Hello,

We sell comfort products online, mostly to older adults who can no longer keep a pet. We want a furry robot cat with a wagging tail, about 20,000 a year. It should feel like a stuffed animal in the arms. It answers with calls and tail movements when its head, chest or back is stroked, or when it hears the name its owner gave it.

The tail should swing about 30° to either side, up to one full wag a second, and be quiet: no more than 45 dB(A) at half a metre. People will hold the tail, bend it and push it while it moves, and nothing may break. Fingers must not reach the mechanism, even through the fur.

It runs on a 6 V set of ordinary alkaline cells, for 14 hours of play. The cells sit behind a cover that needs a tool. With cells it weighs no more than 1.3 kg. It must fit our stock carton, 800 × 300 × 260 mm inside, without being folded. It lives in dry rooms at 5 to 35 °C and is wiped, never washed.

Returns decide whether we earn anything. The cat has to survive a fall of 0.8 m onto a wooden floor, and the parcel service. Grandchildren will pull at its face, so eyes and nose must hold against 90 N. Our returns bench must be able to swap the drive and its electronics without unpicking a seam.

We will sell it at about €90, so it may leave the factory at no more than €26. The factory we have in mind sews soft goods, forms wire and sheet metal, turns and die-casts small parts, moulds plastics and rubber, and assembles circuit boards. It has the usual suppliers for motors, fasteners, textiles and electronic parts.

Please send us a design that we can tool up for.

**Design reasoning**

**1. What the brief turns into**

- Mass with cells is 1.17 kg, so a fall from 0.8 m brings 1.17 × 9.81 × 0.8 = 9.2 J.
- The tail reaches 298 mm behind its pivot. I estimate 0.07 N m of drag from fur and root sleeve, and an inertia of 0.0016 kg m². Both are to be measured.
- A hand may stop the tail anywhere in its sweep, or force it.
- The carton's 260 mm of height suits a cat lying on its belly: 700 long, about 250 wide over the elbows and 225 high over the ears.

**2. A hard core inside a stuffed cat**

A full hard skeleton under the fur would need large moulds and feel like a machine. Instead, one ABS box, 104 wide, 208 long and 77 high, holds cells, boards, speaker and gearbox. At mid-body about 24 mm of fibre lies beside and above it.

The core sits in a tricot pocket, so the hatch never opens into loose fibre. The belly opening is 76 × 166 mm, about 470 round, and the core is about 350 round, so it passes end first. Hook-and-loop tape closes the flap and ties coat to core. This is what lets the returns bench swap a drive without a needle.

**3. One driven joint**

The brief asks for movement in the tail only. A neck drive would add a motor, a gearbox and wires across a moving joint, which €26 does not invite. Head, legs and ears give as cloth and fibre do.

**4. A crank, so that the motor never reverses**

A reversing motor or a servo would need an angle sensor and would stop its rotor twice a wag. I use a crank pin at 11 mm radius in the slot of a lever pivoted 22 mm away: asin(11/22) = 30° each way, set by geometry. One microswitch, pressed once a turn by a cam, tells the controller where the middle is. The price is uneven strokes: one takes 120° of crank and the other 240°.

**5. Reduction and noise**

- A 12-tooth pinion on the motor would mesh 1,200 times a second at 6,000 rpm. A round belt, 28.5 : 7, comes first, so the fastest teeth mesh 295 times a second.
- Two spur stages follow, 12:60 and 12:58. The total is 4.07 × 5 × 4.83 = 98.4, which gives 61 rpm at the crank.
- All shafts stand upright, parallel to the tail's pivot, so parts drop into the tray and one lid closes it.
- The gearbox hangs on four rubber grommets.

**6. Torque, from the tail back to the motor**

| At the crank | N m |
|---|---|
| Asked at one wag a second: (0.07 + 0.0016 × 45.3 rad/s²) × 0.861 | 0.123 |
| Motor, continuous: 0.002 × 98.4 × 0.7 | 0.138 |
| Clutch slips, greased | 0.26 |
| Clutch slips, dry | 0.54 |
| Motor stalled: 0.010 × 98.4 × 0.7 | 0.69 |

The clutch is four ramped face teeth under a 22 N spring. It sits on the second shaft, where torque is still small and the spring can be too. Down to 4.4 V it slips before the motor stalls, even when dry, as long as the dry train still passes 0.54 / (0.010 × 98.4) = 55%; that is to be measured.

The motor is wound for tired cells. At 4.4 V it runs free at 7,500 rpm and stalls at 0.010 N m, so under 0.002 N m it turns at 7,500 × (1 − 0.002 / 0.010) = 6,000 rpm. One wound for the same at 6 V would fall to about 4,000 rpm there, or 0.7 wags a second. On fresher cells the controller throttles it to 4.4 V, at 20 kHz, which nobody hears. At greased slip it draws about 0.8 A, slightly more than the 0.75 A that the board's fuse holds, so the controller rests it when the microswitch has not been pressed for two seconds.

At greased slip the last wheel's teeth carry 0.26 / 0.0174 = 15 N. The crank pin carries 0.26 / 0.011 = 24 N at mid-stroke, which bends its 4 mm hollow section to about 8 MPa. Steel shafts of 2 and 3 mm run in greased nylon bosses; at these loads and speeds ball bearings would only add cost.

**7. A tail that gives way**

Near the ends of the sweep the crank is at a toggle and the clutch cannot help. The spine is therefore a tapering nylon rod, 7.2 × 3.8 mm at the fork and 4.5 × 2.2 mm near its tip. I estimate that it folds at about 0.6 N m sideways and 1 N m up or down. The lid's window stops the lever at 31°.

A hood on the core guards the lever. Its mouth is 11.5 mm high and its cheeks stay more than 12 mm from the fork.

**8. Cells**

The motor draws about 0.41 A at 4.4 V. Throttled, it takes 0.41 × 4.4 / 6 = 0.3 A from fresh cells. So 14 hours of steady wagging take between 0.3 × 14 = 4.2 Ah and 0.41 × 14 = 5.7 Ah. AA cells hold about 2.5 Ah. Four D cells weigh some 560 g and would bring the cat to 1.46 kg. Four C cells weigh 268 g and should hold the lower figure. Steady wagging needs more, since the draw climbs as they tire. They lie two by two, low and ahead of the motor. The door has two tabs and a captive M3 screw in a brass insert.

**9. Hearing, feeling and calling**

- Three patches of conductive cloth lie behind the fur at crown, chest and back. They sense through the pile, so nothing hard is felt.
- The microphone sits in a rubber boot behind the face, far from the gears.
- A 36 mm, 16 ohm speaker fires up through a grille in the core's roof, near its front end.
- Power switch and buttons sit in a recess under the belly flap.

**10. A face that stays on**

Eyes and nose have barbed 5 mm stems that pass through the fur and an ABS backing into toothed lock washers. At the 4.1 mm neck, 90 N over 10 mm² is 9 MPa, before the notch effect of its sharp groove, which the pull test must cover. Glue on pile would hold only the pile.

**Making it**

- *Shells, door, speaker clamp, face backing, nose, pupils:* moulded ABS. Shell walls are 2 mm with 1° of draft. At 20,000 a year the moulds pay.
- *Gearbox, wheels, motor pulley, spring collar, spine:* moulded PA6. *Pinions and lever:* moulded acetal, so that unlike plastics rub on each other. Moulding puts hub, web, cam and clutch teeth on the gears without further work.
- *Irises:* polystyrene. *Ear liners and paw pads:* PVC. *Microphone boot:* pressed rubber.
- *Shafts and crank axle:* headed from wire, knurled and hardened. The knurls hold the pressed hubs.
- *Battery contacts:* stamped steel, nickel-plated, with tags bent over the bay's roof. *Springs:* coiled wire.
- *Coat:* polyester pile cloth, die-cut in gores with 6 mm allowances, sewn inside out and turned. *Core liner, electrodes, felt eye surrounds:* die-cut.
- *Boards:* FR4, etched and soldered.
- *Bought:* motor, belt, cells, switches, speaker, microphone, connectors, grommets, screws, clips, tapes, fibre.

**Wiring**

No lead crosses the tail joint. The main board's six plugs all differ, so none can be swapped. The coat's five leads end in one latching plug, with about 85 mm of slack in a pouch of the liner.

**Assembly and service**

1. Press wheels on shafts; build clutch and lever; fill the tray, grease the teeth, close the lid, fit the grommets.
2. Put contacts, boards and gearbox in the lower shell. Plug in with the upper shell lying alongside, then close with six screws from below and stick on the hook tapes.
3. Lock eyes and nose through the face. Sew the coat empty, then turn it.
4. Pass the core through the hatch, spine first, and plug in the coat. Blow in the fibre and close the last 100 mm of seam by hand.
5. Fit cells and door, and test with the fur on.

For service, open the flap, tip out the core, unplug it and draw the spine from its wadding.

**Check against the brief**

- Carton: met, about 700 × 250 × 225 mm in 800 × 300 × 260 mm.
- Mass: 1.17 kg as drawn, against 1.3 kg. Not yet shown for the finished cat: guard, steel spring and foam have 0.13 kg between them, and their weights have to be worked out.
- Sweep: met, 30° each way less up to half a degree of slot play.
- One wag a second: to be tested. Down to 4.4 V the crank makes 6,000 / 98.4 = 61 rpm, or 1.02 wags a second, worked out from an estimated drag.
- 6 V: met, four cells of 1.5 V. 14 hours: missed if the tail wags throughout. The draw rises from 0.3 A on fresh cells to 0.41 A at 4.4 V; 14 hours at that would take 5.7 Ah, against the 4.2 Ah that the C cells should hold, and even the fresh draw uses all of those. The buyer has to say how much of the play is wagging; if the cells cannot cover that share, with boards and calls added, the motor's draw must come down.
- Noise: to be tested.
- Held or forced tail: missed. A hard hold on the slow stroke, or near the ends of the sweep, takes the spine to 50 to 70 MPa, where nylon may keep a bend. A close-wound spring of steel wire, which takes such a bend without a set, must replace the rod where it bends; its wire and length have to be worked out against lag, droop and weight. The clutch's slip torque doubles if its grease goes. The last wheel's teeth then carry 0.54 / 0.0174 = 31 N, and the crank pin 0.54 / 0.011 = 49 N at mid-stroke, or about 16 MPa; the stress at the teeth's roots has to be worked out.
- Fingers: missed. A small child's finger could enter the hood's mouth; there only liner and sleeve keep it out. A stiff guard must keep fingers out of the mouth at every angle of the tail; its form and room have to be worked out.
- Tool for the cells: met, one screw.
- 90 N on eyes and nose: to be tested; the washers' grip decides.
- Fall and parcel: to be tested. The belly is the weak side, with 3 mm of cloth and tape under the core. Above about 5 g a column of the shortest cells can lift off its contact (7 N on 134 g), and the cat may restart. The belly's foam must be sized for this fall too, and the contact springs' force worked out against the shock along the cells in a fall on head or rump.
- Swap without unpicking: no seam is opened; threading the spine back into its wadding is to be tested.
- Feel in the arms: to be tested from above and the sides, missed from below. There a hand meets the core through 3 mm of cloth and tape. Belly and flap need a layer of foam, its thickness to be found by trial within the 35 mm of height that the carton leaves.
- Stroking, name and calls: to be tested through fur and fibre.
- Dry rooms at 5 to 35 °C: to be tested at the cold end, where grease stiffens and cells weaken.
- Wiping: to be tested, since nothing is sealed. The coat keeps its microphone and electrodes, so it cannot be washed.
- €26: not costed; parts, moulds, sewing and assembly have to be priced and added up before release. One motor, plain bearings, moulded gears and a switch for position serve it.

**What comes next**

The model that follows still lacks guard, spring in the spine and foam. It is not released before all three are in it and tried.

design.py (build123d, millimetres) builds the pieces and their assembly, and ends with product, the parts list, where each made piece names the folder of its shop programs. Its other words: bodies: what moves as one, the first standing still; joins: how the copies of a body hold; joints: a tree, each at 0 in the pose drawn; holds_by: the pair that keeps a setting, or hand, or load; lifted: off the floor for this move; flexible: thin and springy; loops: pins that close a linkage; couples: gears, screws, belts and cables; followers: pushed along until they touch; cables: drawn only; order: each copy with the way it comes from, and how far; show: about six seconds of the product at work; along: threaded on before the wire is fixed; flexes: a piece that bends as the hinge; slings: cloth or cord fast to two bodies; in_place: wound, tied or threaded where it sits; limbs: a latch, tab or flap that bends as part of its piece; yearly: how many are made in a year; spec: the ratings, loads, sizes and flows of such a product; drives: what moves each axis. Part 1 of 3:

FILE: design.py
import functools
import math
from bisect import bisect

from build123d import *


# ---------------------------------------------------------------- the coat
FUR = 1.5  # polyester pile cloth: backing and laid pile
ALLOWANCE = 6  # of cloth beyond every seam
HEAD_TURN = 19  # the head looks this far aside from the trunk
LEGS_TURN, LEGS_ASIDE = 6, 4  # and the forelegs lie this much further round and aside, under the soft neck
BREAST = -62  # front of the breast, from the middle of the head
SEAM_NAPE, SEAM_WAIST, SEAM_RUMP = 48, 150, 292  # cross seams

# Rows of a pad: place along it, from and to across, from and to in depth, widest line, fullness.
BUST = [  # breast, ruff and head, from the floor up
    (-12, -66, 66, -54, 50, 0, 2.3), (8, -74, 74, -66, 60, 0, 2.3), (36, -82, 82, -68, 70, 0, 2.3),
    (56, -88, 88, -68, 79, 0, 2.3), (72, -93, 93, -69, 85, 0, 2.3), (90, -93, 93, -68, 86, 0, 2.3),
    (106, -90, 90, -65, 83, 0, 2.3), (128, -88, 88, -64, 75, 0, 2.3), (150, -83, 83, -62, 69, 0, 2.3),
    (166, -76, 76, -60, 65, 0, 2.35), (182, -67, 67, -55, 59, 0, 2.4), (198, -57, 57, -46, 50, 0, 2.4),
    (210, -47, 47, -34, 39, 0, 2.4), (217, -36, 36, -22, 27, 1, 2.3), (220, -21, 21, -12, 16, 2, 2.1), (221, -2, 2, 1, 3, 2, 2)]
FORELEG = [  # paw to elbow
    (-127, 45, 49, 23, 27, 25, 2), (-126, 38, 55, 17, 33, 25, 2), (-123, 30, 60, 10, 37, 23, 2), (-118, 25, 64, 5, 41, 22, 2.1),
    (-107, 20, 70, -3, 46, 21, 2.2), (-97, 20, 72, -5, 47, 20, 2.2), (-89, 22, 79, -9, 48, 17, 2.2),
    (-80, 22, 96, -15, 53, 12, 2.2), (-64, 12, 113, -20, 63, 10, 2.3), (-42, -8, 124, -26, 80, 12, 2.4),
    (-14, -30, 127, -30, 98, 15, 2.5), (12, -32, 121, -28, 102, 18, 2.5), (36, -24, 107, -24, 95, 20, 2.4),
    (58, -12, 88, -14, 79, 22, 2.3), (78, 2, 62, 2, 56, 26, 2.1), (88, 18, 32, 22, 36, 28, 2)]
TRUNK = [  # shoulders to the root of the tail
    (-10, -66, 66, -18, 112, 36, 2.3), (40, -80, 80, -24, 126, 36, 2.4), (90, -80, 80, -28, 118, 34, 2.4),
    (140, -79, 79, -28, 108, 24, 2.3), (195, -80, 80, -26, 109, 32, 2.35), (240, -75, 75, -22, 106, 42, 2.5),
    (268, -63, 63, -16, 99, 46, 2.7), (283, -47, 47, 10, 93, 54, 2.5), (292, -28, 28, 35, 90, 62, 2.05), (297, -17, 17, 46, 80, 63, 2)]
HIND_LEG = [  # toes to the back of the haunch
    (100, 61, 63, 14, 16, 15, 2), (103, 48, 80, 4, 25, 15, 2), (112, 34, 96, -5, 32, 14, 2.2),
    (126, 18, 104, -10, 37, 13, 2.3), (142, 8, 106, -12, 44, 15, 2.2), (157, 4, 107, -12, 57, 20, 2.2),
    (177, 4, 111, -13, 73, 28, 2.4), (205, 6, 114, -13, 82, 31, 2.4), (234, 6, 107, -13, 82, 32, 2.4),
    (252, 12, 92, -9, 74, 33, 2.3), (263, 20, 68, 6, 58, 33, 2.1), (267, 38, 44, 30, 36, 33, 2)]
TAIL = [  # root to tip
    (310, -22, 22, 41, 85, 63, 2), (335, -25, 25, 39, 89, 64, 2), (380, -29, 29, 38, 96, 67, 2), (440, -30, 30, 38, 101, 69, 2),
    (490, -28, 28, 40, 102, 71, 2), (525, -22, 22, 48, 97, 72, 2), (547, -14, 14, 58, 88, 73, 2), (557, -7, 7, 66, 80, 73, 2), (560, -1, 1, 72, 74, 73, 2)]
TAIL_START = 316  # where the root sleeve ends

EYE_X, EYE_Z, EYE_SEAT = 23.5, 149, -61
NOSE_Z, NOSE_SEAT = 127, -78
EAR_AT, EAR_SPREAD, EAR_LEAN = (47, -20, 196), 36, 14  # middle of the ear's opening at its foot; tilt outward and forward
SOLE_AT, SOLE_ROLL, SOLE_TOE = (31, -106, 11.5), 46, 12  # the paws are rolled onto their outer edges
# Mounds of the face: x, z, half width, half height, how far they stand forward.
MOUNDS = [(0, 124, 42, 34, 5), (12.5, 118, 20, 15, 6), (0, 107, 20, 11, 2.5), (0, 138, 22, 30, 1.2), (46, 128, 28, 26, 2)]
MOUTH = [(0, 121), (0, 113), (5, 110), (12, 109), (19, 111), (24, 115), (26, 119)]  # the thread's path, x and z
MOUTH_DEEP, MOUTH_WIDE = 1.5, 3.5
WHISKERS = [[(20, 122), (55, -75, 119), (87, -70, 107)], [(20, 118), (52, -76, 110), (78, -72, 94)], [(18, 114), (40, -77, 101), (58, -74, 82)]]  # root on the muzzle, bow, tip
PAW_SEAM = (20, 65)  # the points of the foreleg's rings that it follows, above and below the toes
LOCK_LONG, LOCK_HIGH = 56, 3.2  # the long pile falls in locks

HEAD = Rot(0, 0, HEAD_TURN)
LEGS = HEAD * Pos(-LEGS_ASIDE, BREAST, 0) * Rot(0, 0, LEGS_TURN) * Pos(0, -BREAST, 0)


def ease(value, low, high):
    """0 at low, 1 at high, smooth between."""
    t = min(max((value - low) / (high - low), 0), 1)
    return t * t * (3 - 2 * t)


def even(rows, count):
    """Rows at even steps, on curves that pass through the given ones and never overshoot them."""
    steps = [math.hypot(b[0] - a[0], max(abs(v - u) for u, v in zip(a[1:5], b[1:5]))) for a, b in zip(rows, rows[1:])]
    rates = [[(v - u) / h for u, v in zip(a, b)] for a, b, h in zip(rows, rows[1:], steps)]
    slopes = [rates[0], *([2 * p * q / (p + q) if p * q > 0 else 0 for p, q in zip(a, b)] for a, b in zip(rates, rates[1:])), rates[-1]]
    out = []
    for i in range(count):
        s, k = i * sum(steps) / (count - 1), 0
        while k < len(steps) - 1 and s > steps[k]:
            s, k = s - steps[k], k + 1
        t, h = s / steps[k], steps[k]
        out.append([(1 + 2 * t) * (1 - t) ** 2 * a + t * (1 - t) ** 2 * h * p + t * t * (3 - 2 * t) * b + t * t * (t - 1) * h * q
                    for a, b, p, q in zip(rows[k], rows[k + 1], slopes[k], slopes[k + 1])])
    return out, sum(steps)


def ring(row, turns, upright):
    """Points round one row. They start at the back of an upright pad, and under a lying one."""
    s, a0, a1, b0, b1, mid, n = row
    points = []
    for t in turns:
        across, deep = math.sin(t), math.cos(t) if upright else -math.cos(t)
        r = (abs(across) ** n + abs(deep) ** n) ** (-1 / n)
        a, b = (a0 + a1) / 2 + (a1 - a0) / 2 * r * across, mid + (b1 - mid if deep > 0 else mid - b0) * r * deep
        points.append((a, b, s) if upright else (a, s, b))
    return points


def swell(rings, heights):
    """The rings moved out along the surface's normal. The first and last stay flat."""
    out, last = [], len(rings) - 1
    for i, points in enumerate(rings):
        moved = []
        for j, p in enumerate(points):
            u = [b - a for a, b in zip(points[j - 1], points[(j + 1) % len(points)])]
            v = [b - a for a, b in zip(rings[max(i - 1, 0)][j], rings[min(i + 1, last)][j])]
            normal = (v[1] * u[2] - v[2] * u[1], v[2] * u[0] - v[0] * u[2], v[0] * u[1] - v[1] * u[0])
            scale_by = heights(i, j, p) / math.hypot(*normal)
            moved.append(tuple(a + b * scale_by for a, b in zip(p, normal)))
        if i in (0, last):
            along = min(range(3), key=lambda k: max(p[k] for p in points) - min(p[k] for p in points))
            level = sum(p[along] for p in moved) / len(moved)
            moved = [(*p[:along], level, *p[along + 1:]) for p in moved]
        out.append(moved)
    return out


def lock(across, along, count):
    """Height, 0 to 1, of the locks at a place on a pad with count of them round it: across is 0 to 1, along is in mm with the nap."""
    course, high = along / (LOCK_LONG / 2), 0
    for row in range(math.floor(course) - 2, math.floor(course) + 2):
        place = abs(across - 0.5) * count - row % 2 / 2
        for column in range(math.floor(place) - 1, math.floor(place) + 3):
            odd, odder = (row * 0.377 + column * 0.618) % 1, (row * 0.755 + column * 0.293) % 1  # no two locks are alike
            t = (course - row - 0.6 * (odd - 0.5)) / 2
            if 0 < t < 1:
                side = (place - column - 0.3 * (odder - 0.5) * (2 * t - 0.5)) / (0.8 - 0.3 * t)
                high += (ease(t, 0, 0.72) * ease(t, 1, 0.72) * ease(abs(side), 1, 0) * (0.7 + 0.3 * odder)) ** 2
    return math.sqrt(high)


def seat(p, plane, flat, fade, behind=24):
    """Draws a point onto a flat seat: wholly within flat of its middle, not at all beyond fade or from further behind it."""
    origin, normal = plane
    offset = [a - b for a, b in zip(p, origin)]
    high = sum(a * b for a, b in zip(offset, normal))
    away = math.sqrt(max(sum(a * a for a in offset) - high * high, 0))
    pull = ease(away, fade, flat) * ease(high, 24, 14) * ease(-high, behind, behind - 10)
    return tuple(a - b * high * pull for a, b in zip(p, normal))


EAR = Pos(*EAR_AT) * Rot(0, EAR_SPREAD, 0) * Rot(EAR_LEAN, 0, 0)
SOLE = Pos(*SOLE_AT) * Rot(0, 180 + SOLE_ROLL, 0) * Rot(SOLE_TOE, 0, 0)
EAR_SEAT = (tuple((EAR * Pos(0, 5, 0)).position), tuple(Plane(EAR).z_dir))
SOLE_SEAT = (SOLE_AT, tuple(Plane(SOLE).z_dir))


def face(p):
    """A point of the bust with muzzle, cheeks, chin, mouth and the seats of eyes, nose and ears."""
    x, y, z = abs(p[0]), p[1], p[2]
    if y < 0:
        for mx, mz, wide, tall, high in MOUNDS:
            y -= high * sum(ease(math.hypot((x - side) / wide, (z - mz) / tall), 1.15, 0) for side in (mx, -mx))
        near = 99
        for (ax, az), (bx, bz) in zip(MOUTH, MOUTH[1:]):
            t = min(max(((x - ax) * (bx - ax) + (z - az) * (bz - az)) / ((bx - ax) ** 2 + (bz - az) ** 2), 0), 1)
            near = min(near, math.hypot(x - ax - t * (bx - ax), z - az - t * (bz - az)))
        y += MOUTH_DEEP * ease(near, MOUTH_WIDE * 1.3, 0)
    x, y, z = seat((x, y, z), ((EYE_X + 1.5, EYE_SEAT, EYE_Z), (0, -1, 0)), 10, 24)
    x, y, z = seat((x, y, z), ((0, NOSE_SEAT, NOSE_Z), (0, -1, 0)), 6, 14)
    x, y, z = seat((x, y, z), EAR_SEAT, 20, 38)
    return math.copysign(x, p[0]), y, z


def bust_pile(p):
    x, y, z = p
    shorn = ease(math.hypot(x / 1.25, z - 146), 66, 40) * ease(y, -10, -35)
    ear = ease(math.dist((abs(x), y, z), EAR_SEAT[0]), 40, 24)
    return (1 - shorn) * (1 - ear) * 1.25 * ease(z, 212, 100) * (1 - 0.4 * ease(y, 0, 50))


# A pad: rows, upright, rings, points in a ring, how they crowd to the show side, locks round it, shaping, length of pile.
PADS = {
    "bust": (BUST, True, 92, 144, 0.42, 38, face, bust_pile),
    "foreleg": (FORELEG, False, 52, 72, 0.4, 24, lambda p: seat(p, SOLE_SEAT, 14, 24, 10), lambda p: ease(p[1], -88, -62) * ease(p[1], 70, 30) * ease(p[0], 25, 55) * ease(p[2], 92, 62)),
    "trunk": (TRUNK, False, 44, 72, 0.45, 24, lambda p: p, lambda p: 0.9 * ease(p[1], 286, 262)),
    "hind leg": (HIND_LEG, False, 38, 52, 0.35, 16, lambda p: p, lambda p: 0.9 * ease(p[1], 135, 160) * ease(p[1], 268, 250)),
    "tail": (TAIL, False, 42, 40, 0, 12, lambda p: p, lambda p: ease(p[1], 320, 345) * ease(p[1], 554, 528)),
}


@functools.cache
def pad_rings(name, depth, locks=True):
    """The sections of a pad, depth under the outside of the fur."""
    rows, upright, count, round_count, crowd, lock_count, shape, pile = PADS[name]
    if not locks:
        count, round_count = count // 2, round_count // 2
    rows, length = even(rows, count)
    turns = [t + crowd * math.sin(t) for t in (2 * math.pi * j / round_count for j in range(round_count))]
    rings = [[shape(p) for p in ring(row, turns, upright)] for row in rows]
    if locks:
        along = lambda i: length * (1 - i / (count - 1) if upright else i / (count - 1))
        rings = swell(rings, lambda i, j, p: LOCK_HIGH * pile(p) * ease(p[2], 2, 14) * lock(turns[j] / 2 / math.pi, along(i), lock_count))
    return swell(rings, lambda i, j, p: -depth) if depth else rings


@functools.cache
def pad(name, depth, locks=True):
    """A pad as one solid, lofted through its sections."""
    first, *rings = pad_rings(name, depth, locks)
    close = [tuple(a + (b - a) * 0.2 for a, b in zip(p, q)) for p, q in zip(first, rings[0])]  # this keeps the paw's tip fair
    rings = [first, close, *rings] if name == "foreleg" else [first, *rings]
    return Solid.make_loft([Wire(Edge.make_spline(points, periodic=True, parameters=list(range(len(points) + 1)))) for points in rings])


UP = (Align.CENTER, Align.CENTER, Align.MIN)
DOWN = (Align.CENTER, Align.CENTER, Align.MAX)
FAR = 300  # beyond the cat on every side, but for its tail


def zone(x0, x1, y0, y1, z0, z1):
    return Solid.make_box(x1 - x0, y1 - y0, z1 - z0, Plane((x0, y0, z0)))


@functools.cache
def figure(depth, locks=True):
    """Bust, trunk and the four legs as one solid, depth under the outside of the fur."""
    fore, hind = pad("foreleg", depth, locks), pad("hind leg", depth, locks)
    return (HEAD * pad("bust", depth, locks)).fuse(
        LEGS * fore, LEGS * fore.mirror(Plane.YZ), pad("trunk", depth, locks), hind, hind.mirror(Plane.YZ))


STEM, STEM_HOLE = 5, 5.2  # stems of eyes and nose
EYES = [HEAD * Pos(side * EYE_X, EYE_SEAT, EYE_Z) * Rot(90, 0, 0) for side in (1, -1)]
NOSE = HEAD * Pos(0, NOSE_SEAT, NOSE_Z) * Rot(90, 0, 0)
EARS = [HEAD * Pos(side * EAR_AT[0], *EAR_AT[1:]) * Rot(0, side * EAR_SPREAD, 0) * Rot(EAR_LEAN, 0, 0) for side in (1, -1)]
SOLES = [LEGS * Pos(side * SOLE_AT[0], *SOLE_AT[1:]) * Rot(0, 180 + side * SOLE_ROLL, 0) * Rot(SOLE_TOE, 0, 0) for side in (1, -1)]


def fur_panel(x0, x1, y0, y1):
    """The part of the coat that lies between these seams."""
    with BuildPart() as panel:
        add(figure(0) & zone(x0, x1, y0, y1, FUR, FAR))
        add(figure(FUR), mode=Mode.SUBTRACT)
    return panel.part


def make_front_fur():
    with BuildPart() as fur:  # face, ruff and forelegs: the seams between their gores lie under the pile and are left off
        add(fur_panel(-FAR, FAR, -FAR, SEAM_NAPE))
        with Locations(*EYES, NOSE):
            Cylinder(STEM_HOLE / 2, 6 * FUR, mode=Mode.SUBTRACT)
    return fur.part


def make_left_flank_fur():
    return fur_panel(0, FAR, SEAM_NAPE, SEAM_WAIST)


def make_right_flank_fur():
    return fur_panel(-FAR, 0, SEAM_NAPE, SEAM_WAIST)


@functools.cache
def make_left_haunch_fur():
    return fur_panel(0, FAR, SEAM_WAIST, SEAM_RUMP)


def make_right_haunch_fur():
    with BuildPart() as fur:
        add(make_left_haunch_fur().mirror(Plane.YZ))
    return fur.part


HATCH_W, HATCH_FROM, HATCH_TO, HATCH_R = 76, 74, 240, 6  # opening to the cells and switches; 470 round, so that the core, 350 round, passes end first
HATCH_Y, HATCH_L, HATCH_GAP = (HATCH_FROM + HATCH_TO) / 2, HATCH_TO - HATCH_FROM, 0.3
TAPE_W, TAPE_L, HOOK_T, LOOP_T, TAPES_Y = 16, 56, 1, 0.8, (127, 197)  # hook-and-loop tapes, which leave the core's screws free
TAPE_T, HINGE_T = 1.5, 0.5  # a closed pair, whose hooks sink into the loops; the tape that hinges the flap


def make_belly_fur():
    with BuildPart() as belly:
        with BuildSketch():
            add(Pos(0, 0, -FUR) * (figure(0) & zone(-FAR, FAR, -FAR, FAR, FUR, FAR)).faces().filter_by(GeomType.PLANE).sort_by(Axis.Z)[0])
            with Locations((0, HATCH_Y)):
                RectangleRounded(HATCH_W, HATCH_L, HATCH_R, mode=Mode.SUBTRACT)
        extrude(amount=FUR, dir=(0, 0, 1))
    return belly.part


def make_belly_flap():
    with BuildPart() as flap:
        with BuildSketch():
            RectangleRounded(HATCH_W - 2 * HATCH_GAP, HATCH_L - HATCH_GAP, HATCH_R + 1)
        extrude(amount=FUR)
    return flap.part


def tape(wide, thick):
    with BuildPart() as strip:
        Box(wide, TAPE_L, thick, align=UP)
    return strip.part


def make_hook_tape():
    return tape(TAPE_W, HOOK_T)


def make_loop_tape():
    return tape(TAPE_W / 2, LOOP_T)


def make_hinge_tape():
    return tape(TAPE_W, HINGE_T)


def make_tail_fur():
    with BuildPart() as fur:
        add(pad("tail", 0) & zone(-FAR, FAR, TAIL_START, 2 * FAR, 0, FAR))
        add(pad("tail", FUR), mode=Mode.SUBTRACT)
    return fur.part


ROOT_Z = 63  # height of the tail's root
ROOT_R, FOLDS, FOLD_CREST, FOLD_TROUGH, ROOT_CLOTH = 27.5, 3, 28, 24, 55  # so much cloth is gathered into 24, since the sweep draws it out to 45
FOLD_R = (TAIL_START - SEAM_RUMP) / FOLDS / 4


def root_form(depth, past=0):
    """The root sleeve's body of revolution, depth under its outside and running past both ends."""
    crest, trough = FOLD_R + FUR / 2 - depth, FOLD_R - FUR / 2 + depth
    folds = [SEAM_RUMP + FOLD_R + FUR / 2 + 4 * FOLD_R * k for k in range(FOLDS)]
    front, back, neck = SEAM_RUMP - past - 1, TAIL_START + past + 1, FOLD_TROUGH - trough
    with BuildPart() as form:
        with BuildSketch():
            with BuildLine():
                Polyline((neck, folds[-1] + 2 * FOLD_R), (neck, back), (0, back), (0, front), (ROOT_R - depth, front), (ROOT_R - depth, folds[0] - crest), (FOLD_CREST, folds[0] - crest))
                for y in folds:
                    CenterArc((FOLD_CREST, y), crest, -90, 180)
                    Line((FOLD_CREST, y + crest), (FOLD_TROUGH, y + crest))
                    CenterArc((FOLD_TROUGH, y + 2 * FOLD_R), trough, -90, -90 if y == folds[-1] else -180)
                for y in folds[1:]:
                    Line((FOLD_TROUGH, y - crest), (FOLD_CREST, y - crest))
            make_face()
        revolve(axis=Axis.Y)
    return form.part


def make_tail_root_sleeve():
    with BuildPart() as sleeve:
        add(root_form(0) & zone(-FAR, FAR, SEAM_RUMP, TAIL_START, -FAR, FAR))
        add(root_form(FUR), mode=Mode.SUBTRACT)
    return sleeve.part


# ---------------------------------------------------------------- ears, eyes, nose and pads
EAR_HALF, EAR_DEEP, EAR_TALL = 23.5, 17, 43  # half axes of the ear's cup
EAR_CENTRE = (0, -2, -9)
LINER = 1.5
TUFT = [(14, 0), (14.5, 6.5), (10.5, 2), (5.5, 10), (2.5, 2.5), (0, 8)]  # long hair in the ear: one half, from its root to its middle
TUFT_BACK, TUFT_FOOT = 1.5, 4  # how far it stands inside the opening; the allowance that is turned back and sewn to the head
TUFT_ROOT, TUFT_FOLD = 2 * FUR, math.pi / 2 * 1.5 * FUR  # height of that fold, and the cloth that it takes


def egg(a, b, c, at=(0, 0, 0)):
    return Pos(*at) * scale(Rot(90, 0, 0) * Solid.make_sphere(1), (a, b, c), about=(0, 0, 0), mode=Mode.PRIVATE)


def ear_form(depth):
    return egg(EAR_HALF - depth, EAR_DEEP - depth, EAR_TALL - depth, EAR_CENTRE)


def ear_cup(depth, wall):
    outside, inside = ear_form(depth), ear_form(depth + wall)
    with BuildPart() as cup:
        add(outside & zone(-FAR, FAR, 0, FAR, 0, FAR))
        add(inside, mode=Mode.SUBTRACT)
    return cup.part


def make_ear_fur():
    return ear_cup(0, FUR)


def make_ear_liner():
    return ear_cup(FUR, LINER)


def tuft_blank():
    """The tuft as it is cut, with its allowance under it."""
    half = [(TUFT[0][0], -TUFT_FOLD - TUFT_FOOT), *TUFT]
    with BuildPart() as tuft:
        with BuildSketch() as outline:
            Polygon(*half, *((-x, y) for x, y in half[-2::-1]), align=None)
            fillet(outline.vertices().filter_by_position(Axis.Y, 1, FAR), 0.5)
        extrude(amount=FUR)
    return tuft.part


def make_ear_tuft():
    blank, wide = tuft_blank(), 2 * TUFT[0][0]
    with BuildPart() as tuft:
        add(blank & zone(-FAR, FAR, 0, FAR, -FAR, FAR))
        with BuildSketch(Plane.XZ):
            Rectangle(wide, FUR, align=(Align.CENTER, Align.MIN))
        revolve(axis=Axis((0, 0, -FUR), (1, 0, 0)), revolution_arc=90)
        with Locations((0, -TUFT_ROOT, -FUR)):
            Box(wide, FUR, TUFT_FOOT, align=(Align.CENTER, Align.MIN, Align.MAX))
    return tuft.part


IRIS, PUPIL, EYE_DOME, IRIS_FLOOR = 18, 13, 6, 1.2
DOME_R = (IRIS ** 2 / 4 + (EYE_DOME - 1) ** 2) / (2 * (EYE_DOME - 1))
EYE_STEM, NOSE_STEM, STEM_CORE, STEM_NECK, STEM_ROOT, BARB_L = 9, 8, 1.8, 4.1, 0.7, 3
LOCK_D, LOCK_T = 10, 2  # toothed lock washer of a safety eye
SURROUND_T = 1
SURROUND = [(13.5, -1), (12, 3), (8, 7.5), (1, 10.5), (-5.5, 9), (-9.5, 2), (-10, -5.5), (-8.5, -8.8), (-1, -9.3), (7, -7.5), (11.5, -4)]  # from the outer corner over the brow


def eye_dome():
    """Iris and pupil together: a rim 1 high under a ball's cap."""
    with BuildPart() as dome:
        with BuildSketch(Plane.XZ):
            with BuildLine():
                Polyline((0, EYE_DOME), (0, 0), (IRIS / 2, 0), (IRIS / 2, 1))
                RadiusArc((IRIS / 2, 1), (0, EYE_DOME), -DOME_R)
            make_face()
        revolve(axis=Axis.Z)
    return dome.part


def stem(length):
    """A stem below z = 0, with a barb that the lock washer snaps over."""
    barb = BARB_L - length
    with BuildPart() as pin:
        with BuildSketch(Plane.XZ):
            Polygon((0, 0), (0, -length), (STEM_NECK / 2 - 0.2, -length), (STEM / 2, barb - 0.6), (STEM / 2, barb), (STEM_NECK / 2, barb),
                    (STEM_NECK / 2, barb + LOCK_T + 0.4), (STEM / 2, barb + LOCK_T + 0.8), (STEM / 2, 0), align=None)
        revolve(axis=Axis.Z)
    return pin.part


def make_eye_iris():
    dome = eye_dome()
    with BuildPart() as iris:
        add(dome)
        with Locations((0, 0, IRIS_FLOOR)):
            Cylinder(PUPIL / 2 + 0.1, EYE_DOME, align=UP, mode=Mode.SUBTRACT)
        Cylinder(STEM_HOLE / 2, EYE_DOME, align=UP, mode=Mode.SUBTRACT)
        with Locations((0, 0, IRIS_FLOOR)):
            Cone(STEM_HOLE / 2, STEM_HOLE / 2 + STEM_ROOT, STEM_ROOT, align=DOWN, mode=Mode.SUBTRACT)
    return iris.part


def make_eye_stud():
    dome, pin = eye_dome(), stem(EYE_STEM + IRIS_FLOOR)
    with BuildPart() as stud:  # its head is the pupil; it pins iris, surround, fur and backing together
        add(dome)
        with Locations((0, 0, IRIS_FLOOR)):
            Cylinder(PUPIL / 2, EYE_DOME, align=UP, mode=Mode.INTERSECT)
            add(pin)
            Cone(STEM / 2, STEM / 2 + STEM_ROOT, STEM_ROOT, align=DOWN)  # the stem widens into the head
        with Locations((0, 0, -EYE_STEM)):
            Cone(STEM_CORE / 2 + 0.15, STEM_CORE / 2, EYE_STEM + EYE_DOME / 2, align=UP, mode=Mode.SUBTRACT)
    return stud.part


def make_eye_surround():
    with BuildPart() as surround:
        with BuildSketch():
            with BuildLine():
                Spline(*SURROUND, periodic=True)
            make_face()
            Circle(STEM_HOLE / 2, mode=Mode.SUBTRACT)
        extrude(amount=SURROUND_T / 2, both=True)
    return surround.part


NOSE_LINE = [(0, 5), (5, 4.8), (7.8, 2.4), (5, -2), (2.3, -5.2), (0, -6.4)]  # one half, from the top down
NOSE_RISE = [(0, 1), (1.6, 0.95), (3.1, 0.8), (4.1, 0.55), (4.6, 0.25)]  # height and size of its sections


def make_nose():
    line, pin = [*NOSE_LINE, *((-x, y) for x, y in NOSE_LINE[-2:0:-1])], stem(NOSE_STEM)
    with BuildPart() as nose:
        for z, size in NOSE_RISE:
            with BuildSketch(Plane.XY.offset(z)):
                with BuildLine():
                    Spline(*[(x * size, y * size) for x, y in line], periodic=True)
                make_face()
        loft()
        add(pin)
        with Locations((0, 0, -NOSE_STEM)):
            Cone(STEM_CORE / 2 + 0.15, STEM_CORE / 2, NOSE_STEM + 1.5, align=UP, mode=Mode.SUBTRACT)
    return nose.part


def make_lock_washer():
    with BuildPart() as washer:
        Cone(LOCK_D / 2 - 1.5, LOCK_D / 2, LOCK_T, align=DOWN)
        Cylinder(STEM_NECK / 2 + 0.03, LOCK_T, align=DOWN, mode=Mode.SUBTRACT)
    return washer.part


TOES = [(-9.6, -4), (-3.7, -9.5), (3.7, -9.5), (9.6, -4)]
TOE_R, HEEL_R, HEEL_AT, PAD_HIGH, PAD_WEB = 3.4, 6.5, (0, 4), 3.2, 1


def make_paw_pads():
    with BuildPart() as pads:
        with BuildSketch():  # the web that is sewn to the sole
            for x, y in TOES:
                with Locations(((x + HEEL_AT[0]) / 2, (y + HEEL_AT[1]) / 2)):
                    Rectangle(math.dist((x, y), HEEL_AT), 2.5, rotation=math.degrees(math.atan2(y - HEEL_AT[1], x)))
        extrude(amount=PAD_WEB)
        for (x, y), r in [*((toe, TOE_R) for toe in TOES), (HEEL_AT, HEEL_R)]:
            with BuildPart(mode=Mode.PRIVATE) as bean:
                Cylinder(r, PAD_HIGH, align=UP)
                fillet(bean.edges().sort_by(Axis.Z)[-1], PAD_HIGH - PAD_WEB - 0.1)
            add(Pos(x, y) * bean.part)
    return pads.part


# ---------------------------------------------------------------- shared features
DRAFT, RIB_DRAFT, SHUT_DRAFT = 1, 0.6, 3  # walls; ribs; edges of windows, where the mould's halves shut on each other
SCREW_D, PILOT, CLEAR, BOSS = 2.6, 2.1, 2.9, 5.5  # tapping screws for plastics


def polar(centre, radius, angle):
    return centre[0] + radius * math.cos(math.radians(angle)), centre[1] + radius * math.sin(math.radians(angle))


def post(at, d, tip, root, draft=RIB_DRAFT):
    """A drafted round post or core pin: d across at its tip, wider at its root."""
    grow = abs(root - tip) * math.tan(math.radians(draft))
    return Solid.make_cone(d / 2, d / 2 + grow, abs(root - tip), Plane((*at, tip), z_dir=(0, 0, root - tip)))


def rod(at, d, z0, z1):
    return Solid.make_cylinder(d / 2, z1 - z0, Plane((*at, z0)))


def block(at, wide, long, tip, root, corner=0.0, draft=RIB_DRAFT, crown=0.0):
    """A drafted rib or pocket: wide by long at its tip, larger at its root. crown rounds the edges of its tip."""
    grow = abs(root - tip) * math.tan(math.radians(draft))
    with BuildPart() as part:
        with BuildSketch(Plane.XY.offset(root)):
            with Locations(at):
                if corner:
                    RectangleRounded(wide + 2 * grow, long + 2 * grow, corner + grow)
                else:
                    Rectangle(wide + 2 * grow, long + 2 * grow)
        extrude(amount=tip - root, taper=draft)
        if crown:
            fillet(part.faces().sort_by(Axis.Z)[-1 if tip > root else 0].edges(), crown)
    return part.part


def lead_in(at, d, mouth, way, size=0.3):
    """The chamfer at a bore's mouth; the bore runs from there up (1) or down (-1)."""
    return Solid.make_cone(d / 2 + size, d / 2 - 0.1, size + 0.1, Plane((*at, mouth), z_dir=(0, 0, way)))


# ---------------------------------------------------------------- the tail drive
FIRST_MODULE, LAST_MODULE, PRESSURE, SHIFT, DEDENDUM = 0.5, 0.6, 20, 0.3, 1.35
FIRST_PINION, FIRST_WHEEL, LAST_PINION, LAST_WHEEL = 12, 60, 12, 58
PINION_THIN, WHEEL_THIN = 0.05, 0.15  # backlash taken off the teeth
CLOSER = 0.1  # the bores stand this much closer than the pitch circles, since the tooth forces take up the bearings' play
BELT, SMALL_PULLEY, LARGE_PULLEY, BELT_SPAN = 1.5, 7, 28.5, 32.4  # cord, pulleys at its middle, and their distance, which stretches a belt of 118 by 5%
RATIO = LARGE_PULLEY / SMALL_PULLEY * FIRST_WHEEL / FIRST_PINION * LAST_WHEEL / LAST_PINION
THROW, SWING, SWING_STOP = 11, 30, 31  # crank radius; the tail's sweep each way; the window's edge, which a forced tail meets within the linkage's play
FIRST_ANGLE, BELT_ANGLE, SWITCH_ANGLE = 200, 99, 125
PIVOT = (0, 262)
CRANK = polar(PIVOT, THROW / math.sin(math.radians(SWING)), -90)
CLUTCH = polar(CRANK, LAST_MODULE * (LAST_PINION + LAST_WHEEL) / 2 - CLOSER, -90)
FIRST = polar(CLUTCH, FIRST_MODULE * (FIRST_PINION + FIRST_WHEEL) / 2 - CLOSER, FIRST_ANGLE)
MOTOR = polar(FIRST, BELT_SPAN, BELT_ANGLE)
SHAFT, AXLE, RUN, END_PLAY = 2, 3, 0.15, 0.3  # pins; the running fit on their diameters
PRESS = 0.06  # every pressed hub also sits on a knurl or on ridges 0.15 to 0.2 over the pin's diameter; these are drawn plain
SHAFT_L, CRANK_AXLE_L, PIVOT_L = 35, 26, 24

# Heights in the gearbox, from the inside of its floor.
GEAR_Z, GEAR_WALL, GEAR_SPLIT, GEAR_ROOF = 42, 1.6, 19, 29
SHAFT_FOOT, MOTOR_FACE, BELT_Z, PULLEY_T = -2.5, -1, 4, 3.6
PIVOT_FOOT, CRANK_WAIST = SHAFT_FOOT + SHAFT_L - PIVOT_L, 1
RIB, CRANK_FOOT = 1.2, -9.6  # ribs tie the crank's long bearing and the pivot's post to the walls
WHEEL_Z, WHEEL_TOP, WEB = 7, 10.5, 1.5
DOGS, DOG_HIGH, DOG_FLANK, DOG_IN, DOG_OUT = 4, 0.6, 72, 2.8, 4.4  # face teeth of the clutch; their flanks from the axis, halfway out
DOG_MIDDLE = (DOG_IN + DOG_OUT) / 2
DISC_Z, DISC_D = WHEEL_TOP + DOG_HIGH + 0.1, 12
PINION_TOP, SPRING_FITTED, SPRING_FREE, SPRING_D, SPRING_WIRE, SPRING_COILS = 19.3, 6.2, 8.8, 6, 0.8, 3.5  # 22 N, and 26 N as the teeth ride over
CLIP_Z, CLIP_GROOVE, CLIP_D, CLIP_T = 27.5, 1.5, 4, 0.4  # DIN 6799 clip behind the spring's collar
CAM_Z, CAM_BASE, CAM_PEAK, CAM_NOSE, CRANK_Z, CRANK_TOP, CRANK_PIN = 10.9, 6.5, 8.1, 4, 15, 19, 4
CAM_ANGLE = SWITCH_ANGLE + 94  # the lobe meets the switch when the tail passes the middle on its slow stroke
LEVER_Z, LEVER_T, HUB_Z, HUB_TOP, HUB_D = 19.3, 3.5, 15.3, 28.3, 7
SLOT_PLAY, RAIL_ROOT, RAIL_TIP, RAIL_END = 0.3, 5, 3.5, 2  # round the crank pin; the walls of its slot
FORK_W, FORK_L, FORK_FLOOR, FORK_FROM, CROSS_PINS = 10, 26, 1.6, 6, (10, 21)
SPINE_HEEL = FORK_FROM - 0.2  # the spine stops 0.9 short of the fork's end, which leaves room for its gate's stub
CROSS_PIN_Z = (LEVER_Z + FORK_FLOOR + HUB_TOP) / 2
SPINE_T, SPINE_END, SPINE_BUTTON = 4, 520, 10  # thickness of its tongue; its end, and the blunt button there
SPINE_L, BEND_FROM = SPINE_END - PIVOT[1], TAIL_START - PIVOT[1]
# The spine's rod: place, height, thickness. It bends away in every direction, so that a forced tail passes about 1 N m up or down and 0.6 sideways to the lever.
SPINE_ROD = [(FORK_L, 7.2, 3.8), (BEND_FROM, 7, 3), (SPINE_L - SPINE_BUTTON / 2, 4.5, 2.2)]
GEAR_CASE = [(-33.2, 196, 13), (18, 196, 13), (27, 250, 8), (8, 267, 5), (-8, 267, 5), (-33.2, 259, 8)]  # corners inside, with their radii
GEAR_SCREWS = [(-6, 191.5), (25.6, 214), (21.5, 261), (-20, 267.8)]
GEAR_PEGS, PEG_WAYS, PEG, PEG_L = [(-37.7, 214), (15.4, 266.4)], (0, 228), 2.4, 6  # they place the lid on the tray, and enter before the shafts do
FUNNEL, SMALL_FUNNEL = 2.5, 1.2  # the lid's bores catch the shafts: until then the belt pulls the first 2 aside, and the clutch's may lean 1.2
GEAR_MOUNTS, MOUNT_WAYS = [(-20, 188.5), (13, 188.5), (34, 251), (-39, 259)], (90, 106, 186, -23)  # the ears, and the way from each to the wall
MOUNT_W, MOUNT_L, GUSSET = 12, 13, 8
GROMMET_HOLE, GROMMET_BORE, GROMMET_D, GROMMET_T, GROMMET_SQUEEZE = 5, 3, 8, 1.5, 0.5
MOUNT_Z, MOUNT_POST = GEAR_Z + GEAR_SPLIT - GROMMET_T, 8  # underside of the gearbox's ears; the posts that carry them


def gear_outline(module, teeth, shift, turn):
    """Involute teeth, with parallel feet below the base circle; one points toward turn."""
    pitch, angle = module * teeth / 2, math.radians(PRESSURE)
    base, tip, root = pitch * math.cos(angle), pitch + module * (1 + shift), pitch - module * (DEDENDUM - shift)
    thick = module * (math.pi / 2 + 2 * shift * math.tan(angle)) - (PINION_THIN if shift > 0 else WHEEL_THIN)
    half, start = thick / (2 * pitch) + math.tan(angle) - angle, max(base, root)
    flank = [(r, math.degrees(half - math.tan(math.acos(base / r)) + math.acos(base / r))) for r in (start, (start + tip) / 2, tip)]
    foot = math.degrees(math.asin(start * math.sin(math.radians(flank[0][1])) / root))
    with BuildSketch() as outline:
        with BuildLine():
            for k in range(teeth):
                middle = turn + 360 * k / teeth
                rise, fall = [[polar((0, 0), r, middle + side * a) for r, a in flank] for side in (-1, 1)]
                feet = [polar((0, 0), root, middle + a) for a in (-foot, foot, 360 / teeth - foot)]
                ThreePointArc(*rise)
                ThreePointArc(*fall)
                Line(rise[2], fall[2])
                Line(feet[1], feet[2])
                if start > root:
                    Line(feet[0], rise[0])
                    Line(feet[1], fall[0])
        make_face()
    return outline.sketch


def groove(cord_d):
    """The round groove of a pulley."""
    return Pos(0, 0, BELT_Z) * Solid.make_torus(cord_d / 2 + 0.1, BELT / 2 + 0.1)


def make_motor_pulley():
    with BuildPart() as pulley:
        add(rod((0, 0), SMALL_PULLEY + 0.2, BELT_Z - PULLEY_T / 2, BELT_Z + PULLEY_T / 2))
        for side in (-1, 1):  # flanges
            add(rod((0, 0), SMALL_PULLEY + BELT, *sorted((BELT_Z + side * (BELT / 2 + 0.1), BELT_Z + side * PULLEY_T / 2))))
        add(groove(SMALL_PULLEY), mode=Mode.SUBTRACT)
        add(rod((0, 0), 5, BELT_Z, BELT_Z + 4))
        add([rod((0, 0), SHAFT - PRESS, 0, 10), lead_in((0, 0), SHAFT, BELT_Z - PULLEY_T / 2, 1)], mode=Mode.SUBTRACT)
    return pulley.part


def make_pulley_pinion():
    low, high = BELT_Z - PULLEY_T / 2, BELT_Z + PULLEY_T / 2
    with BuildPart() as pulley:
        add(rod((0, 0), LARGE_PULLEY + 0.2, low, high))
        for side in (-1, 1):
            add(rod((0, 0), LARGE_PULLEY + BELT, *sorted((BELT_Z + side * (BELT / 2 + 0.1), BELT_Z + side * PULLEY_T / 2))))
        add(groove(LARGE_PULLEY), mode=Mode.SUBTRACT)
        add(post((0, 0), LARGE_PULLEY - 5, high - WEB, low, DRAFT), mode=Mode.SUBTRACT)
        add(rod((0, 0), 5, low - 1, high))
        extrude(Pos(0, 0, high) * gear_outline(FIRST_MODULE, FIRST_PINION, SHIFT, FIRST_ANGLE - 180), amount=WHEEL_TOP + 1 - high, dir=(0, 0, 1))
        add([rod((0, 0), SHAFT - PRESS, 0, 20), lead_in((0, 0), SHAFT, low - 1, 1)], mode=Mode.SUBTRACT)
    return pulley.part


def dogs(root, way, turn):
    """A ring of ramped face teeth that stand up (1) or hang down (-1) from root. Their flanks run radially at every height, so that they ride on their whole width."""
    with BuildPart() as tooth:
        for r in (DOG_IN, DOG_OUT):
            half, ramp = r * math.tan(math.pi / DOGS / 2), r / DOG_MIDDLE * DOG_HIGH * math.tan(math.radians(DOG_FLANK)) / 2
            with BuildSketch(Plane.YZ.offset(r)):
                corners = [(-half - ramp, root), (half + ramp, root), (half - ramp, root + way * DOG_HIGH), (-half + ramp, root + way * DOG_HIGH)]
                Polygon(*corners[::way], align=None)
        loft(ruled=True)
    return [Rot(0, 0, turn + 360 * k / DOGS) * tooth.part for k in range(DOGS)]


def make_clutch_wheel():
    with BuildPart() as wheel:
        extrude(Pos(0, 0, WHEEL_Z) * gear_outline(FIRST_MODULE, FIRST_WHEEL, -SHIFT, FIRST_ANGLE + 180 / FIRST_WHEEL), amount=WHEEL_TOP - WHEEL_Z, dir=(0, 0, 1))
        add(post((0, 0), FIRST_MODULE * FIRST_WHEEL - 5, WHEEL_TOP - WEB, WHEEL_Z, DRAFT), mode=Mode.SUBTRACT)
        add(post((0, 0), 4.6, BELT_Z + 0.2, WHEEL_TOP))
        add(dogs(WHEEL_TOP, 1, 0))
        add([rod((0, 0), SHAFT - PRESS, 0, 20), lead_in((0, 0), SHAFT, BELT_Z + 0.2, 1)], mode=Mode.SUBTRACT)
    return wheel.part


SPRING_SEAT = SPRING_D - 2 * SPRING_WIRE - 0.2


def make_clutch_pinion():
    with BuildPart() as pinion:
        add(rod((0, 0), DISC_D, DISC_Z, DISC_Z + WEB))
        add(dogs(DISC_Z, -1, 180 / DOGS))
        add(rod((0, 0), 5, WHEEL_TOP, DISC_Z))  # its hub bears on the wheel
        extrude(Pos(0, 0, DISC_Z + WEB) * gear_outline(LAST_MODULE, LAST_PINION, SHIFT, 90), amount=PINION_TOP - DISC_Z - WEB, dir=(0, 0, 1))
        add(rod((0, 0), SPRING_SEAT, PINION_TOP, PINION_TOP + 1.2))
        add([rod((0, 0), SHAFT + RUN, 0, 30), lead_in((0, 0), SHAFT + RUN, WHEEL_TOP, 1)], mode=Mode.SUBTRACT)
    return pinion.part


def coil(outer, wire, length):
    with BuildPart() as spring:
        Cylinder(outer / 2, length, align=UP)
        Cylinder(outer / 2 - wire, length, align=UP, mode=Mode.SUBTRACT)
    return spring.part


def make_clutch_spring():
    return coil(SPRING_D, SPRING_WIRE, SPRING_FITTED)


def make_spring_collar():
    seat_z = PINION_TOP + SPRING_FITTED
    with BuildPart() as collar:
        add(rod((0, 0), SPRING_D, seat_z, CLIP_Z))
        add(rod((0, 0), SPRING_SEAT, seat_z - 1.5, seat_z))
        add([rod((0, 0), SHAFT + RUN, 0, 40), lead_in((0, 0), SHAFT + RUN, CLIP_Z, -1)], mode=Mode.SUBTRACT)
    return collar.part


def dowel(d, length):
    with BuildPart() as pin:
        Cylinder(d / 2, length, align=UP)
        chamfer(pin.edges().filter_by(GeomType.CIRCLE), d / 10)
    return pin.part


SHAFT_KNURL = (BELT_Z + 0.8 - SHAFT_FOOT, WHEEL_TOP - 0.5 - SHAFT_FOOT)  # along the shaft, under the hub of the pulley or the clutch wheel
SHAFT_GROOVE = (CLIP_Z - 0.05 - SHAFT_FOOT, CLIP_Z + CLIP_T - SHAFT_FOOT)
AXLE_KNURL = (CRANK_AXLE_L - 5.8, CRANK_AXLE_L - 0.6)


def make_gear_shaft():
    with BuildPart() as shaft:
        add(dowel(SHAFT, SHAFT_L))
        add(rod((0, 0), 2 * SHAFT, *SHAFT_GROOVE), mode=Mode.SUBTRACT)
        add(rod((0, 0), CLIP_GROOVE, *SHAFT_GROOVE))
    return shaft.part


def make_crank_axle():
    return dowel(AXLE, CRANK_AXLE_L)


def make_crank_wheel():
    web, nose = CRANK_TOP - GEAR_WALL, CAM_PEAK - CAM_NOSE
    flank = math.degrees(math.acos((CAM_BASE - CAM_NOSE) / nose))
    tip = polar((0, 0), nose, CAM_ANGLE)
    with BuildPart() as wheel:
        extrude(Pos(0, 0, CRANK_Z) * gear_outline(LAST_MODULE, LAST_WHEEL, -SHIFT, -90 + 180 / LAST_WHEEL), amount=CRANK_TOP - CRANK_Z, dir=(0, 0, 1))
        add(post((0, 0), LAST_MODULE * LAST_WHEEL - 6, web, CRANK_Z, DRAFT), mode=Mode.SUBTRACT)
        with BuildSketch(Plane.XY.offset(web)):  # cam for the centre switch
            with BuildLine():
                on_base, on_nose = [[polar(centre, r + 0.04, CAM_ANGLE + side * flank) for side in (-1, 1)] for centre, r in (((0, 0), CAM_BASE), (tip, CAM_NOSE))]
                ThreePointArc(on_base[0], polar((0, 0), -CAM_BASE - 0.04, CAM_ANGLE), on_base[1])
                ThreePointArc(on_nose[0], polar(tip, CAM_NOSE + 0.04, CAM_ANGLE), on_nose[1])
                Line(on_base[0], on_nose[0])
                Line(on_base[1], on_nose[1])
            make_face()
        extrude(amount=web - CAM_Z, dir=(0, 0, -1), taper=RIB_DRAFT)
        add(post((0, 0), 2 * CAM_BASE - 3, web, CAM_Z), mode=Mode.SUBTRACT)
        add(post((0, 0), AXLE + 3, CAM_Z, web))
        add(post((0, THROW), CRANK_PIN, LEVER_Z + LEVER_T + 0.5, CRANK_TOP))
        chamfer(wheel.edges().sort_by(Axis.Z)[-1], 0.3)
        add([rod((0, 0), AXLE - PRESS, 0, web), lead_in((0, 0), AXLE, CAM_Z, 1), post((0, THROW), 1.6, LEVER_Z + 1.5, web)], mode=Mode.SUBTRACT)
    return wheel.part


def make_tail_lever():
    reach, slot = PIVOT[1] - CRANK[1], CRANK_PIN + SLOT_PLAY
    side = [(FORK_W / 2 - 1, 1), (slot / 2 + RAIL_ROOT, THROW - reach + 2), (slot / 2 + RAIL_TIP, -reach - THROW - SLOT_PLAY - slot / 2 - RAIL_END)]
    with BuildPart() as lever:
        with BuildSketch(Plane.XY.offset(LEVER_Z)) as arm:
            Polygon(*side[::-1], *((-x, y) for x, y in side), align=None)
            fillet(arm.vertices().filter_by_position(Axis.Y, -FAR, 0), 4)
            with Locations((0, -reach)):
                SlotCenterToCenter(2 * (THROW + SLOT_PLAY), slot, rotation=90, mode=Mode.SUBTRACT)
        extrude(amount=LEVER_T, taper=RIB_DRAFT)
        add([post((0, 0), HUB_D, HUB_Z, LEVER_Z), post((0, 0), HUB_D, HUB_TOP, LEVER_Z, DRAFT)])
        add(block((0, FORK_L / 2), FORK_W - 0.3, FORK_L, HUB_TOP, LEVER_Z, 1, DRAFT))
        add(block((0, FORK_FROM + FORK_L / 2 - 1), SPINE_T + RUN, FORK_L + 0.2, LEVER_Z + FORK_FLOOR, HUB_TOP), mode=Mode.SUBTRACT)  # the spine's key
        add([rod((0, 0), AXLE + RUN, 0, GEAR_ROOF), lead_in((0, 0), AXLE + RUN, HUB_Z, 1)], mode=Mode.SUBTRACT)
        with Locations(*[(0, y, CROSS_PIN_Z) for y in CROSS_PINS]):
            Cylinder((SHAFT - PRESS) / 2, 2 * FORK_W, rotation=(0, 90, 0), mode=Mode.SUBTRACT)
    return lever.part


def make_tail_spine():
    foot = LEVER_Z + FORK_FLOOR
    with BuildPart() as spine:  # a tapering nylon rod, which slides into the tail's wadding
        for y, high, thick in SPINE_ROD:
            with BuildSketch(Plane.XZ.offset(-y)):
                with Locations((0, CROSS_PIN_Z)):
                    SlotOverall(high, thick, rotation=90)
        loft(ruled=True)
        with BuildSketch(Plane.YZ):  # the tongue
            with Locations((SPINE_HEEL, foot)):
                Rectangle(FORK_L + 1 - SPINE_HEEL, HUB_TOP - foot, align=(Align.MIN, Align.MIN))
            with Locations(*[(y, CROSS_PIN_Z) for y in CROSS_PINS]):
                Circle((SHAFT + RUN) / 2, mode=Mode.SUBTRACT)
        extrude(amount=SPINE_T / 2, both=True)
        with BuildPart(mode=Mode.PRIVATE) as button:
            Cylinder(SPINE_BUTTON / 2, SPINE_T - 1, rotation=(0, 90, 0))
            fillet(button.edges().filter_by(GeomType.CIRCLE), 1.2)
        add(Pos(0, SPINE_L - SPINE_BUTTON / 2, CROSS_PIN_Z) * button.part)
    return spine.part


def gear_case(out, to):
    """The gearbox's room grown by out, from its parting to the height to."""
    with BuildPart() as case:
        with BuildSketch(Plane.XY.offset(GEAR_SPLIT)):
            with BuildLine():
                FilletPolyline(*(corner[:2] for corner in GEAR_CASE), radius=[corner[2] for corner in GEAR_CASE], close=True)
            make_face()
            if out:
                offset(amount=out)
        extrude(amount=abs(to - GEAR_SPLIT), dir=(0, 0, to - GEAR_SPLIT), taper=DRAFT)
    return case.part


def motor_well(out, bottom, top):
    """The can's outline grown by out, drafted down to bottom."""
    grow = (top - bottom) * math.tan(math.radians(RIB_DRAFT))
    with BuildPart() as well:
        add(post(MOTOR, MOTOR_D + 2 * out, bottom, top))
        add(block(MOTOR, MOTOR_FLATS + 2 * out, 2 * MOTOR_D + grow, bottom, top), mode=Mode.INTERSECT)
    return well.part


def ear_to(at, d, tip, root, aim=None):
    """A lug at the gearbox's wall, tied to it by a web that runs toward aim, or toward the middle of the box."""
    if aim is None:
        aim = math.degrees(math.atan2(CRANK[1] - 6 - at[1], -5 - at[0]))
    return [post(at, d, tip, root), Pos(*at) * Rot(0, 0, aim) * block((4.5, 0), 9, d - (3.7 if abs(tip - root) > 3 else 0.4), tip, root)]

def mount_ear(at, aim):
    """An ear for a grommet, with a gusset down each side."""
    with BuildPart() as ear:
        add([post((0, 0), MOUNT_W, GEAR_SPLIT - GROMMET_T, GEAR_SPLIT), block((MOUNT_L / 2, 0), MOUNT_L, MOUNT_W - RIB, GEAR_SPLIT - GROMMET_T, GEAR_SPLIT)])
        add([block((MOUNT_L / 2, side * (MOUNT_W - RIB) / 2), MOUNT_L, RIB, GEAR_SPLIT - GUSSET, GEAR_SPLIT) for side in (-1, 1)])
    return Pos(*at) * Rot(0, 0, aim) * ear.part


SWITCH_Z, SWITCH_PEGS = 8.2, 6.5  # the crank wheel's rim clears its case by 0.8
SWITCH = Pos(*CRANK, SWITCH_Z) * Rot(0, 0, SWITCH_ANGLE) * Pos(-3.6, -14.11, 0)  # its lever rests on the cam's base circle; the lobe takes it midway between its click and its stop
SWITCH_NOTCH = (25, 241)
WELL_FLOOR = MOTOR_FACE - 30.8  # behind the can


def make_gearbox_tray():
    bore_floor = SHAFT_FOOT - END_PLAY
    seats = [(FIRST, BELT_Z - PULLEY_T / 2 - 1.2), (CLUTCH, BELT_Z)]
    pegs = [tuple((SWITCH * Pos(side * SWITCH_PEGS / 2, 0, 0)).position)[:2] for side in (-1, 1)]
    ears = [mount_ear(at, aim) for at, aim in zip(GEAR_MOUNTS, MOUNT_WAYS)]
    with BuildPart() as tray:
        add(gear_case(GEAR_WALL, -GEAR_WALL))
        add(motor_well(GEAR_WALL, WELL_FLOOR - GEAR_WALL, -GEAR_WALL))
        for at in GEAR_SCREWS:
            add(ear_to(at, BOSS, GEAR_SPLIT - 9, GEAR_SPLIT))
        for at, aim in zip(GEAR_PEGS, PEG_WAYS):
            add(ear_to(at, BOSS, GEAR_SPLIT - PEG_L - 1, GEAR_SPLIT, aim))
        add(ears)
        add(gear_case(0, 0), mode=Mode.SUBTRACT)
        add(motor_well(0, WELL_FLOOR, 0), mode=Mode.SUBTRACT)
        add(block(MOTOR, MOTOR_BOSS + 0.6, MOTOR_D - 5, WELL_FLOOR - GEAR_WALL, WELL_FLOOR, 2), mode=Mode.SUBTRACT)  # for its tags and rear bearing
        for at, top in seats:
            add([post(at, SHAFT + 2.6, top, 0, 1.5), post(at, SHAFT + 3, bore_floor - 1.4, -GEAR_WALL, 1.5)])
            add([post(at, SHAFT + RUN, bore_floor, top), lead_in(at, SHAFT + 2 * RUN, top, -1)], mode=Mode.SUBTRACT)
        add([post(CRANK, AXLE + 3, CAM_Z - 0.2, 0, DRAFT), post(CRANK, AXLE + 3, CRANK_FOOT, -GEAR_WALL, DRAFT), post(PIVOT, AXLE + 3, HUB_Z - 0.2, 0, DRAFT)])
        add([block(CRANK, 19, RIB, SWITCH_Z - 1, 0), block((6.7, CRANK[1]), 36.4, RIB, CRANK_FOOT + 0.4, -GEAR_WALL),
             block((0, (CRANK[1] + PIVOT[1]) / 2), RIB, PIVOT[1] - CRANK[1] - AXLE - 2, SWITCH_Z, 0), block((0, PIVOT[1] + 4), RIB, 3, HUB_Z - 1, 0)])
        add([rod(CRANK, AXLE + RUN, CRANK_FOOT, CAM_Z), lead_in(CRANK, AXLE + RUN, CAM_Z - 0.2, -1)], mode=Mode.SUBTRACT)  # the crank's long bearing runs through
        add([post(PIVOT, AXLE + 0.02, PIVOT_FOOT, HUB_Z), lead_in(PIVOT, AXLE + 2 * RUN, HUB_Z - 0.2, -1), post(PIVOT, AXLE + 0.3, PIVOT_FOOT - GEAR_WALL, -GEAR_WALL, DRAFT)], mode=Mode.SUBTRACT)
        for at in pegs:
            add([post(at, 3.6, SWITCH_Z, 0, DRAFT), post(at, 1.88, SWITCH_Z + 4, SWITCH_Z)])
        add([post(at, PILOT, GEAR_SPLIT - 9, GEAR_SPLIT) for at in GEAR_SCREWS], mode=Mode.SUBTRACT)
        for at in GEAR_PEGS:  # 0.06 of play
            add([post(at, PEG + 0.04, GEAR_SPLIT - PEG_L - 1, GEAR_SPLIT), lead_in(at, PEG + 0.2, GEAR_SPLIT, -1)], mode=Mode.SUBTRACT)
        add([rod(at, GROMMET_HOLE, GEAR_SPLIT - GROMMET_T, GEAR_SPLIT) for at in GEAR_MOUNTS], mode=Mode.SUBTRACT)
        add(switch_notch(), mode=Mode.SUBTRACT)
    return tray.part


def switch_notch():
    return block(SWITCH_NOTCH, 10, 5, SWITCH_Z + 1, GEAR_SPLIT, draft=SHUT_DRAFT)


def lever_window():
    """The room that the lever's fork sweeps; its edges stop a tail that is forced."""
    lean = (HUB_TOP - LEVER_Z) * (math.tan(math.radians(SHUT_DRAFT)) - math.tan(math.radians(DRAFT)))  # they lean more than the fork, and meet it at its top
    apex = (FORK_W / 2 + lean) / math.sin(math.radians(SWING_STOP))
    with BuildPart() as window:
        with BuildSketch(Plane.XY.offset(GEAR_SPLIT)):
            corners = [polar((0, PIVOT[1] - apex), far, 90 + side * SWING_STOP) for far, side in ((apex + 3, -1), (24, -1), (24, 1), (apex + 3, 1))]
            Polygon(*corners, align=None)
        extrude(amount=GEAR_ROOF - GEAR_SPLIT, taper=SHUT_DRAFT)
    return window.part


def make_gearbox_lid():
    bore_top = SHAFT_FOOT + SHAFT_L + END_PLAY
    with BuildPart() as lid:
        add(gear_case(GEAR_WALL, GEAR_ROOF + GEAR_WALL))
        fillet(lid.faces().sort_by(Axis.Z)[-1].edges(), 1)
        for at in GEAR_SCREWS:
            add(ear_to(at, BOSS + 0.4, GEAR_SPLIT + GEAR_WALL, GEAR_SPLIT))
        for at, aim in zip(GEAR_PEGS, PEG_WAYS):
            add([*ear_to(at, BOSS + 0.4, GEAR_SPLIT + GEAR_WALL, GEAR_SPLIT, aim), post(at, PEG, GEAR_SPLIT - PEG_L, GEAR_SPLIT)])
            chamfer(lid.edges().filter_by(GeomType.CIRCLE).sort_by_distance((*at, GEAR_SPLIT - PEG_L))[0], 0.5)
        add([gear_case(0, GEAR_ROOF), lever_window()], mode=Mode.SUBTRACT)
        add([block((MOTOR[0], MOTOR[1] + 8.3), 7, RIB, MOTOR_FACE, GEAR_ROOF), block((MOTOR[0], MOTOR[1] + 10), RIB, 3, MOTOR_FACE, GEAR_ROOF)])  # a T-rib holds the motor down
        add([rod(PIVOT, AXLE + 3.4, HUB_TOP + 0.2, GEAR_ROOF), post(FIRST, SHAFT + 2 * FUNNEL + 1.4, GEAR_ROOF - FUNNEL, GEAR_ROOF, DRAFT)])
        for at, d, mouth, size in ((FIRST, SHAFT, GEAR_ROOF - FUNNEL, FUNNEL), (CLUTCH, SHAFT, GEAR_ROOF, SMALL_FUNNEL), (PIVOT, AXLE, HUB_TOP + 0.2, 0.3)):
            add(post(at, d + 3, bore_top + 1.4, GEAR_ROOF + 0.5))
            add([rod(at, d + RUN, mouth, bore_top), lead_in(at, d + RUN, mouth, 1, size)], mode=Mode.SUBTRACT)
        add([rod(at, CLEAR, GEAR_SPLIT, GEAR_SPLIT + GEAR_WALL) for at in GEAR_SCREWS], mode=Mode.SUBTRACT)
    return lid.part


# ---------------------------------------------------------------- the core
WALL, LIP, LIP_HIGH, LIP_GAP = 2, 0.9, 1.5, 0.2
INSIDE_R, OUTSIDE_R = WALL / 2, 1.5 * WALL  # where two walls meet
CORE_W, CORE_FROM, CORE_TO, CORE_R = 104, 66, 274, 22
CORE_Y, CORE_L = (CORE_FROM + CORE_TO) / 2, CORE_TO - CORE_FROM
CORE_Z, CORE_SPLIT, CORE_TOP, KEEL_R, CROWN_R = FUR + TAPE_T, 56, 80, 5, 11
FLOOR, CEILING = CORE_Z + WALL, CORE_TOP - WALL
TOWERS = [(side * 41, y) for y in (92, 162, 232) for side in (-1, 1)]
TOWER_TOP, TOWER_BORE, TOWER_WALL = 66, 6.2, 1.5
CELL_D, CELL_L, CELL_PIP, CELL_X, CELL_Z = 26.2, 50, 1.5, 13.3, 19.4  # C cell, IEC 60086 LR14
PLATE_T, PLATE_W, DIMPLE, DIMPLE_HIGH = 0.5, 16, 4, 1.2
TAG_W, TAG_L, TAG_BEND, TAG_R = 3, 8.5, 60, 0.5  # each tag passes through the bay's roof and is bent over it, which holds the plate in
CONTACT_D, CONTACT_WIRE, CONTACT_COILS, CONTACT_FITTED, CONTACT_FREE = 9, 0.8, 3.5, 8, 14  # 13 N on the longest cells, 7 N on the shortest
BAY_W, BAY_FROM, BAY_ROOF, BAY_R = 53.6, 107, 32.7, 1.5
BAY_L = 2 * PLATE_T + DIMPLE_HIGH + 2 * CELL_L + CONTACT_FITTED
BAY_TO, BAY_Y = BAY_FROM + BAY_L, BAY_FROM + BAY_L / 2
PLATE_FOOT = FLOOR + 0.2
DOOR_W, DOOR_FROM, DOOR_TO, DOOR_R, DOOR_GAP = 58, 101, 231, 3, 0.2
DOOR_Y, DOOR_L = (DOOR_FROM + DOOR_TO) / 2, DOOR_TO - DOOR_FROM
DOOR_TABS, DOOR_TAB_W, DOOR_SCREW, DOOR_SEAT, DOOR_HEAD = (-16, 16), 8, (0, 225), 8, 5.6  # heights of the insert's face and of the screw's head
KEEPER_D, KEEPER_T = 6, 0.8  # a washer grips the screw behind the door, so that it stays with the door and draws it open
PANEL_Y, PANEL_W, PANEL_L, PANEL_Z, PANEL_T = 82, 35, 14, 7.6, 1.6  # the recess for the switches
POWER_X, BUTTONS_X = -8.5, (4, 12.5)
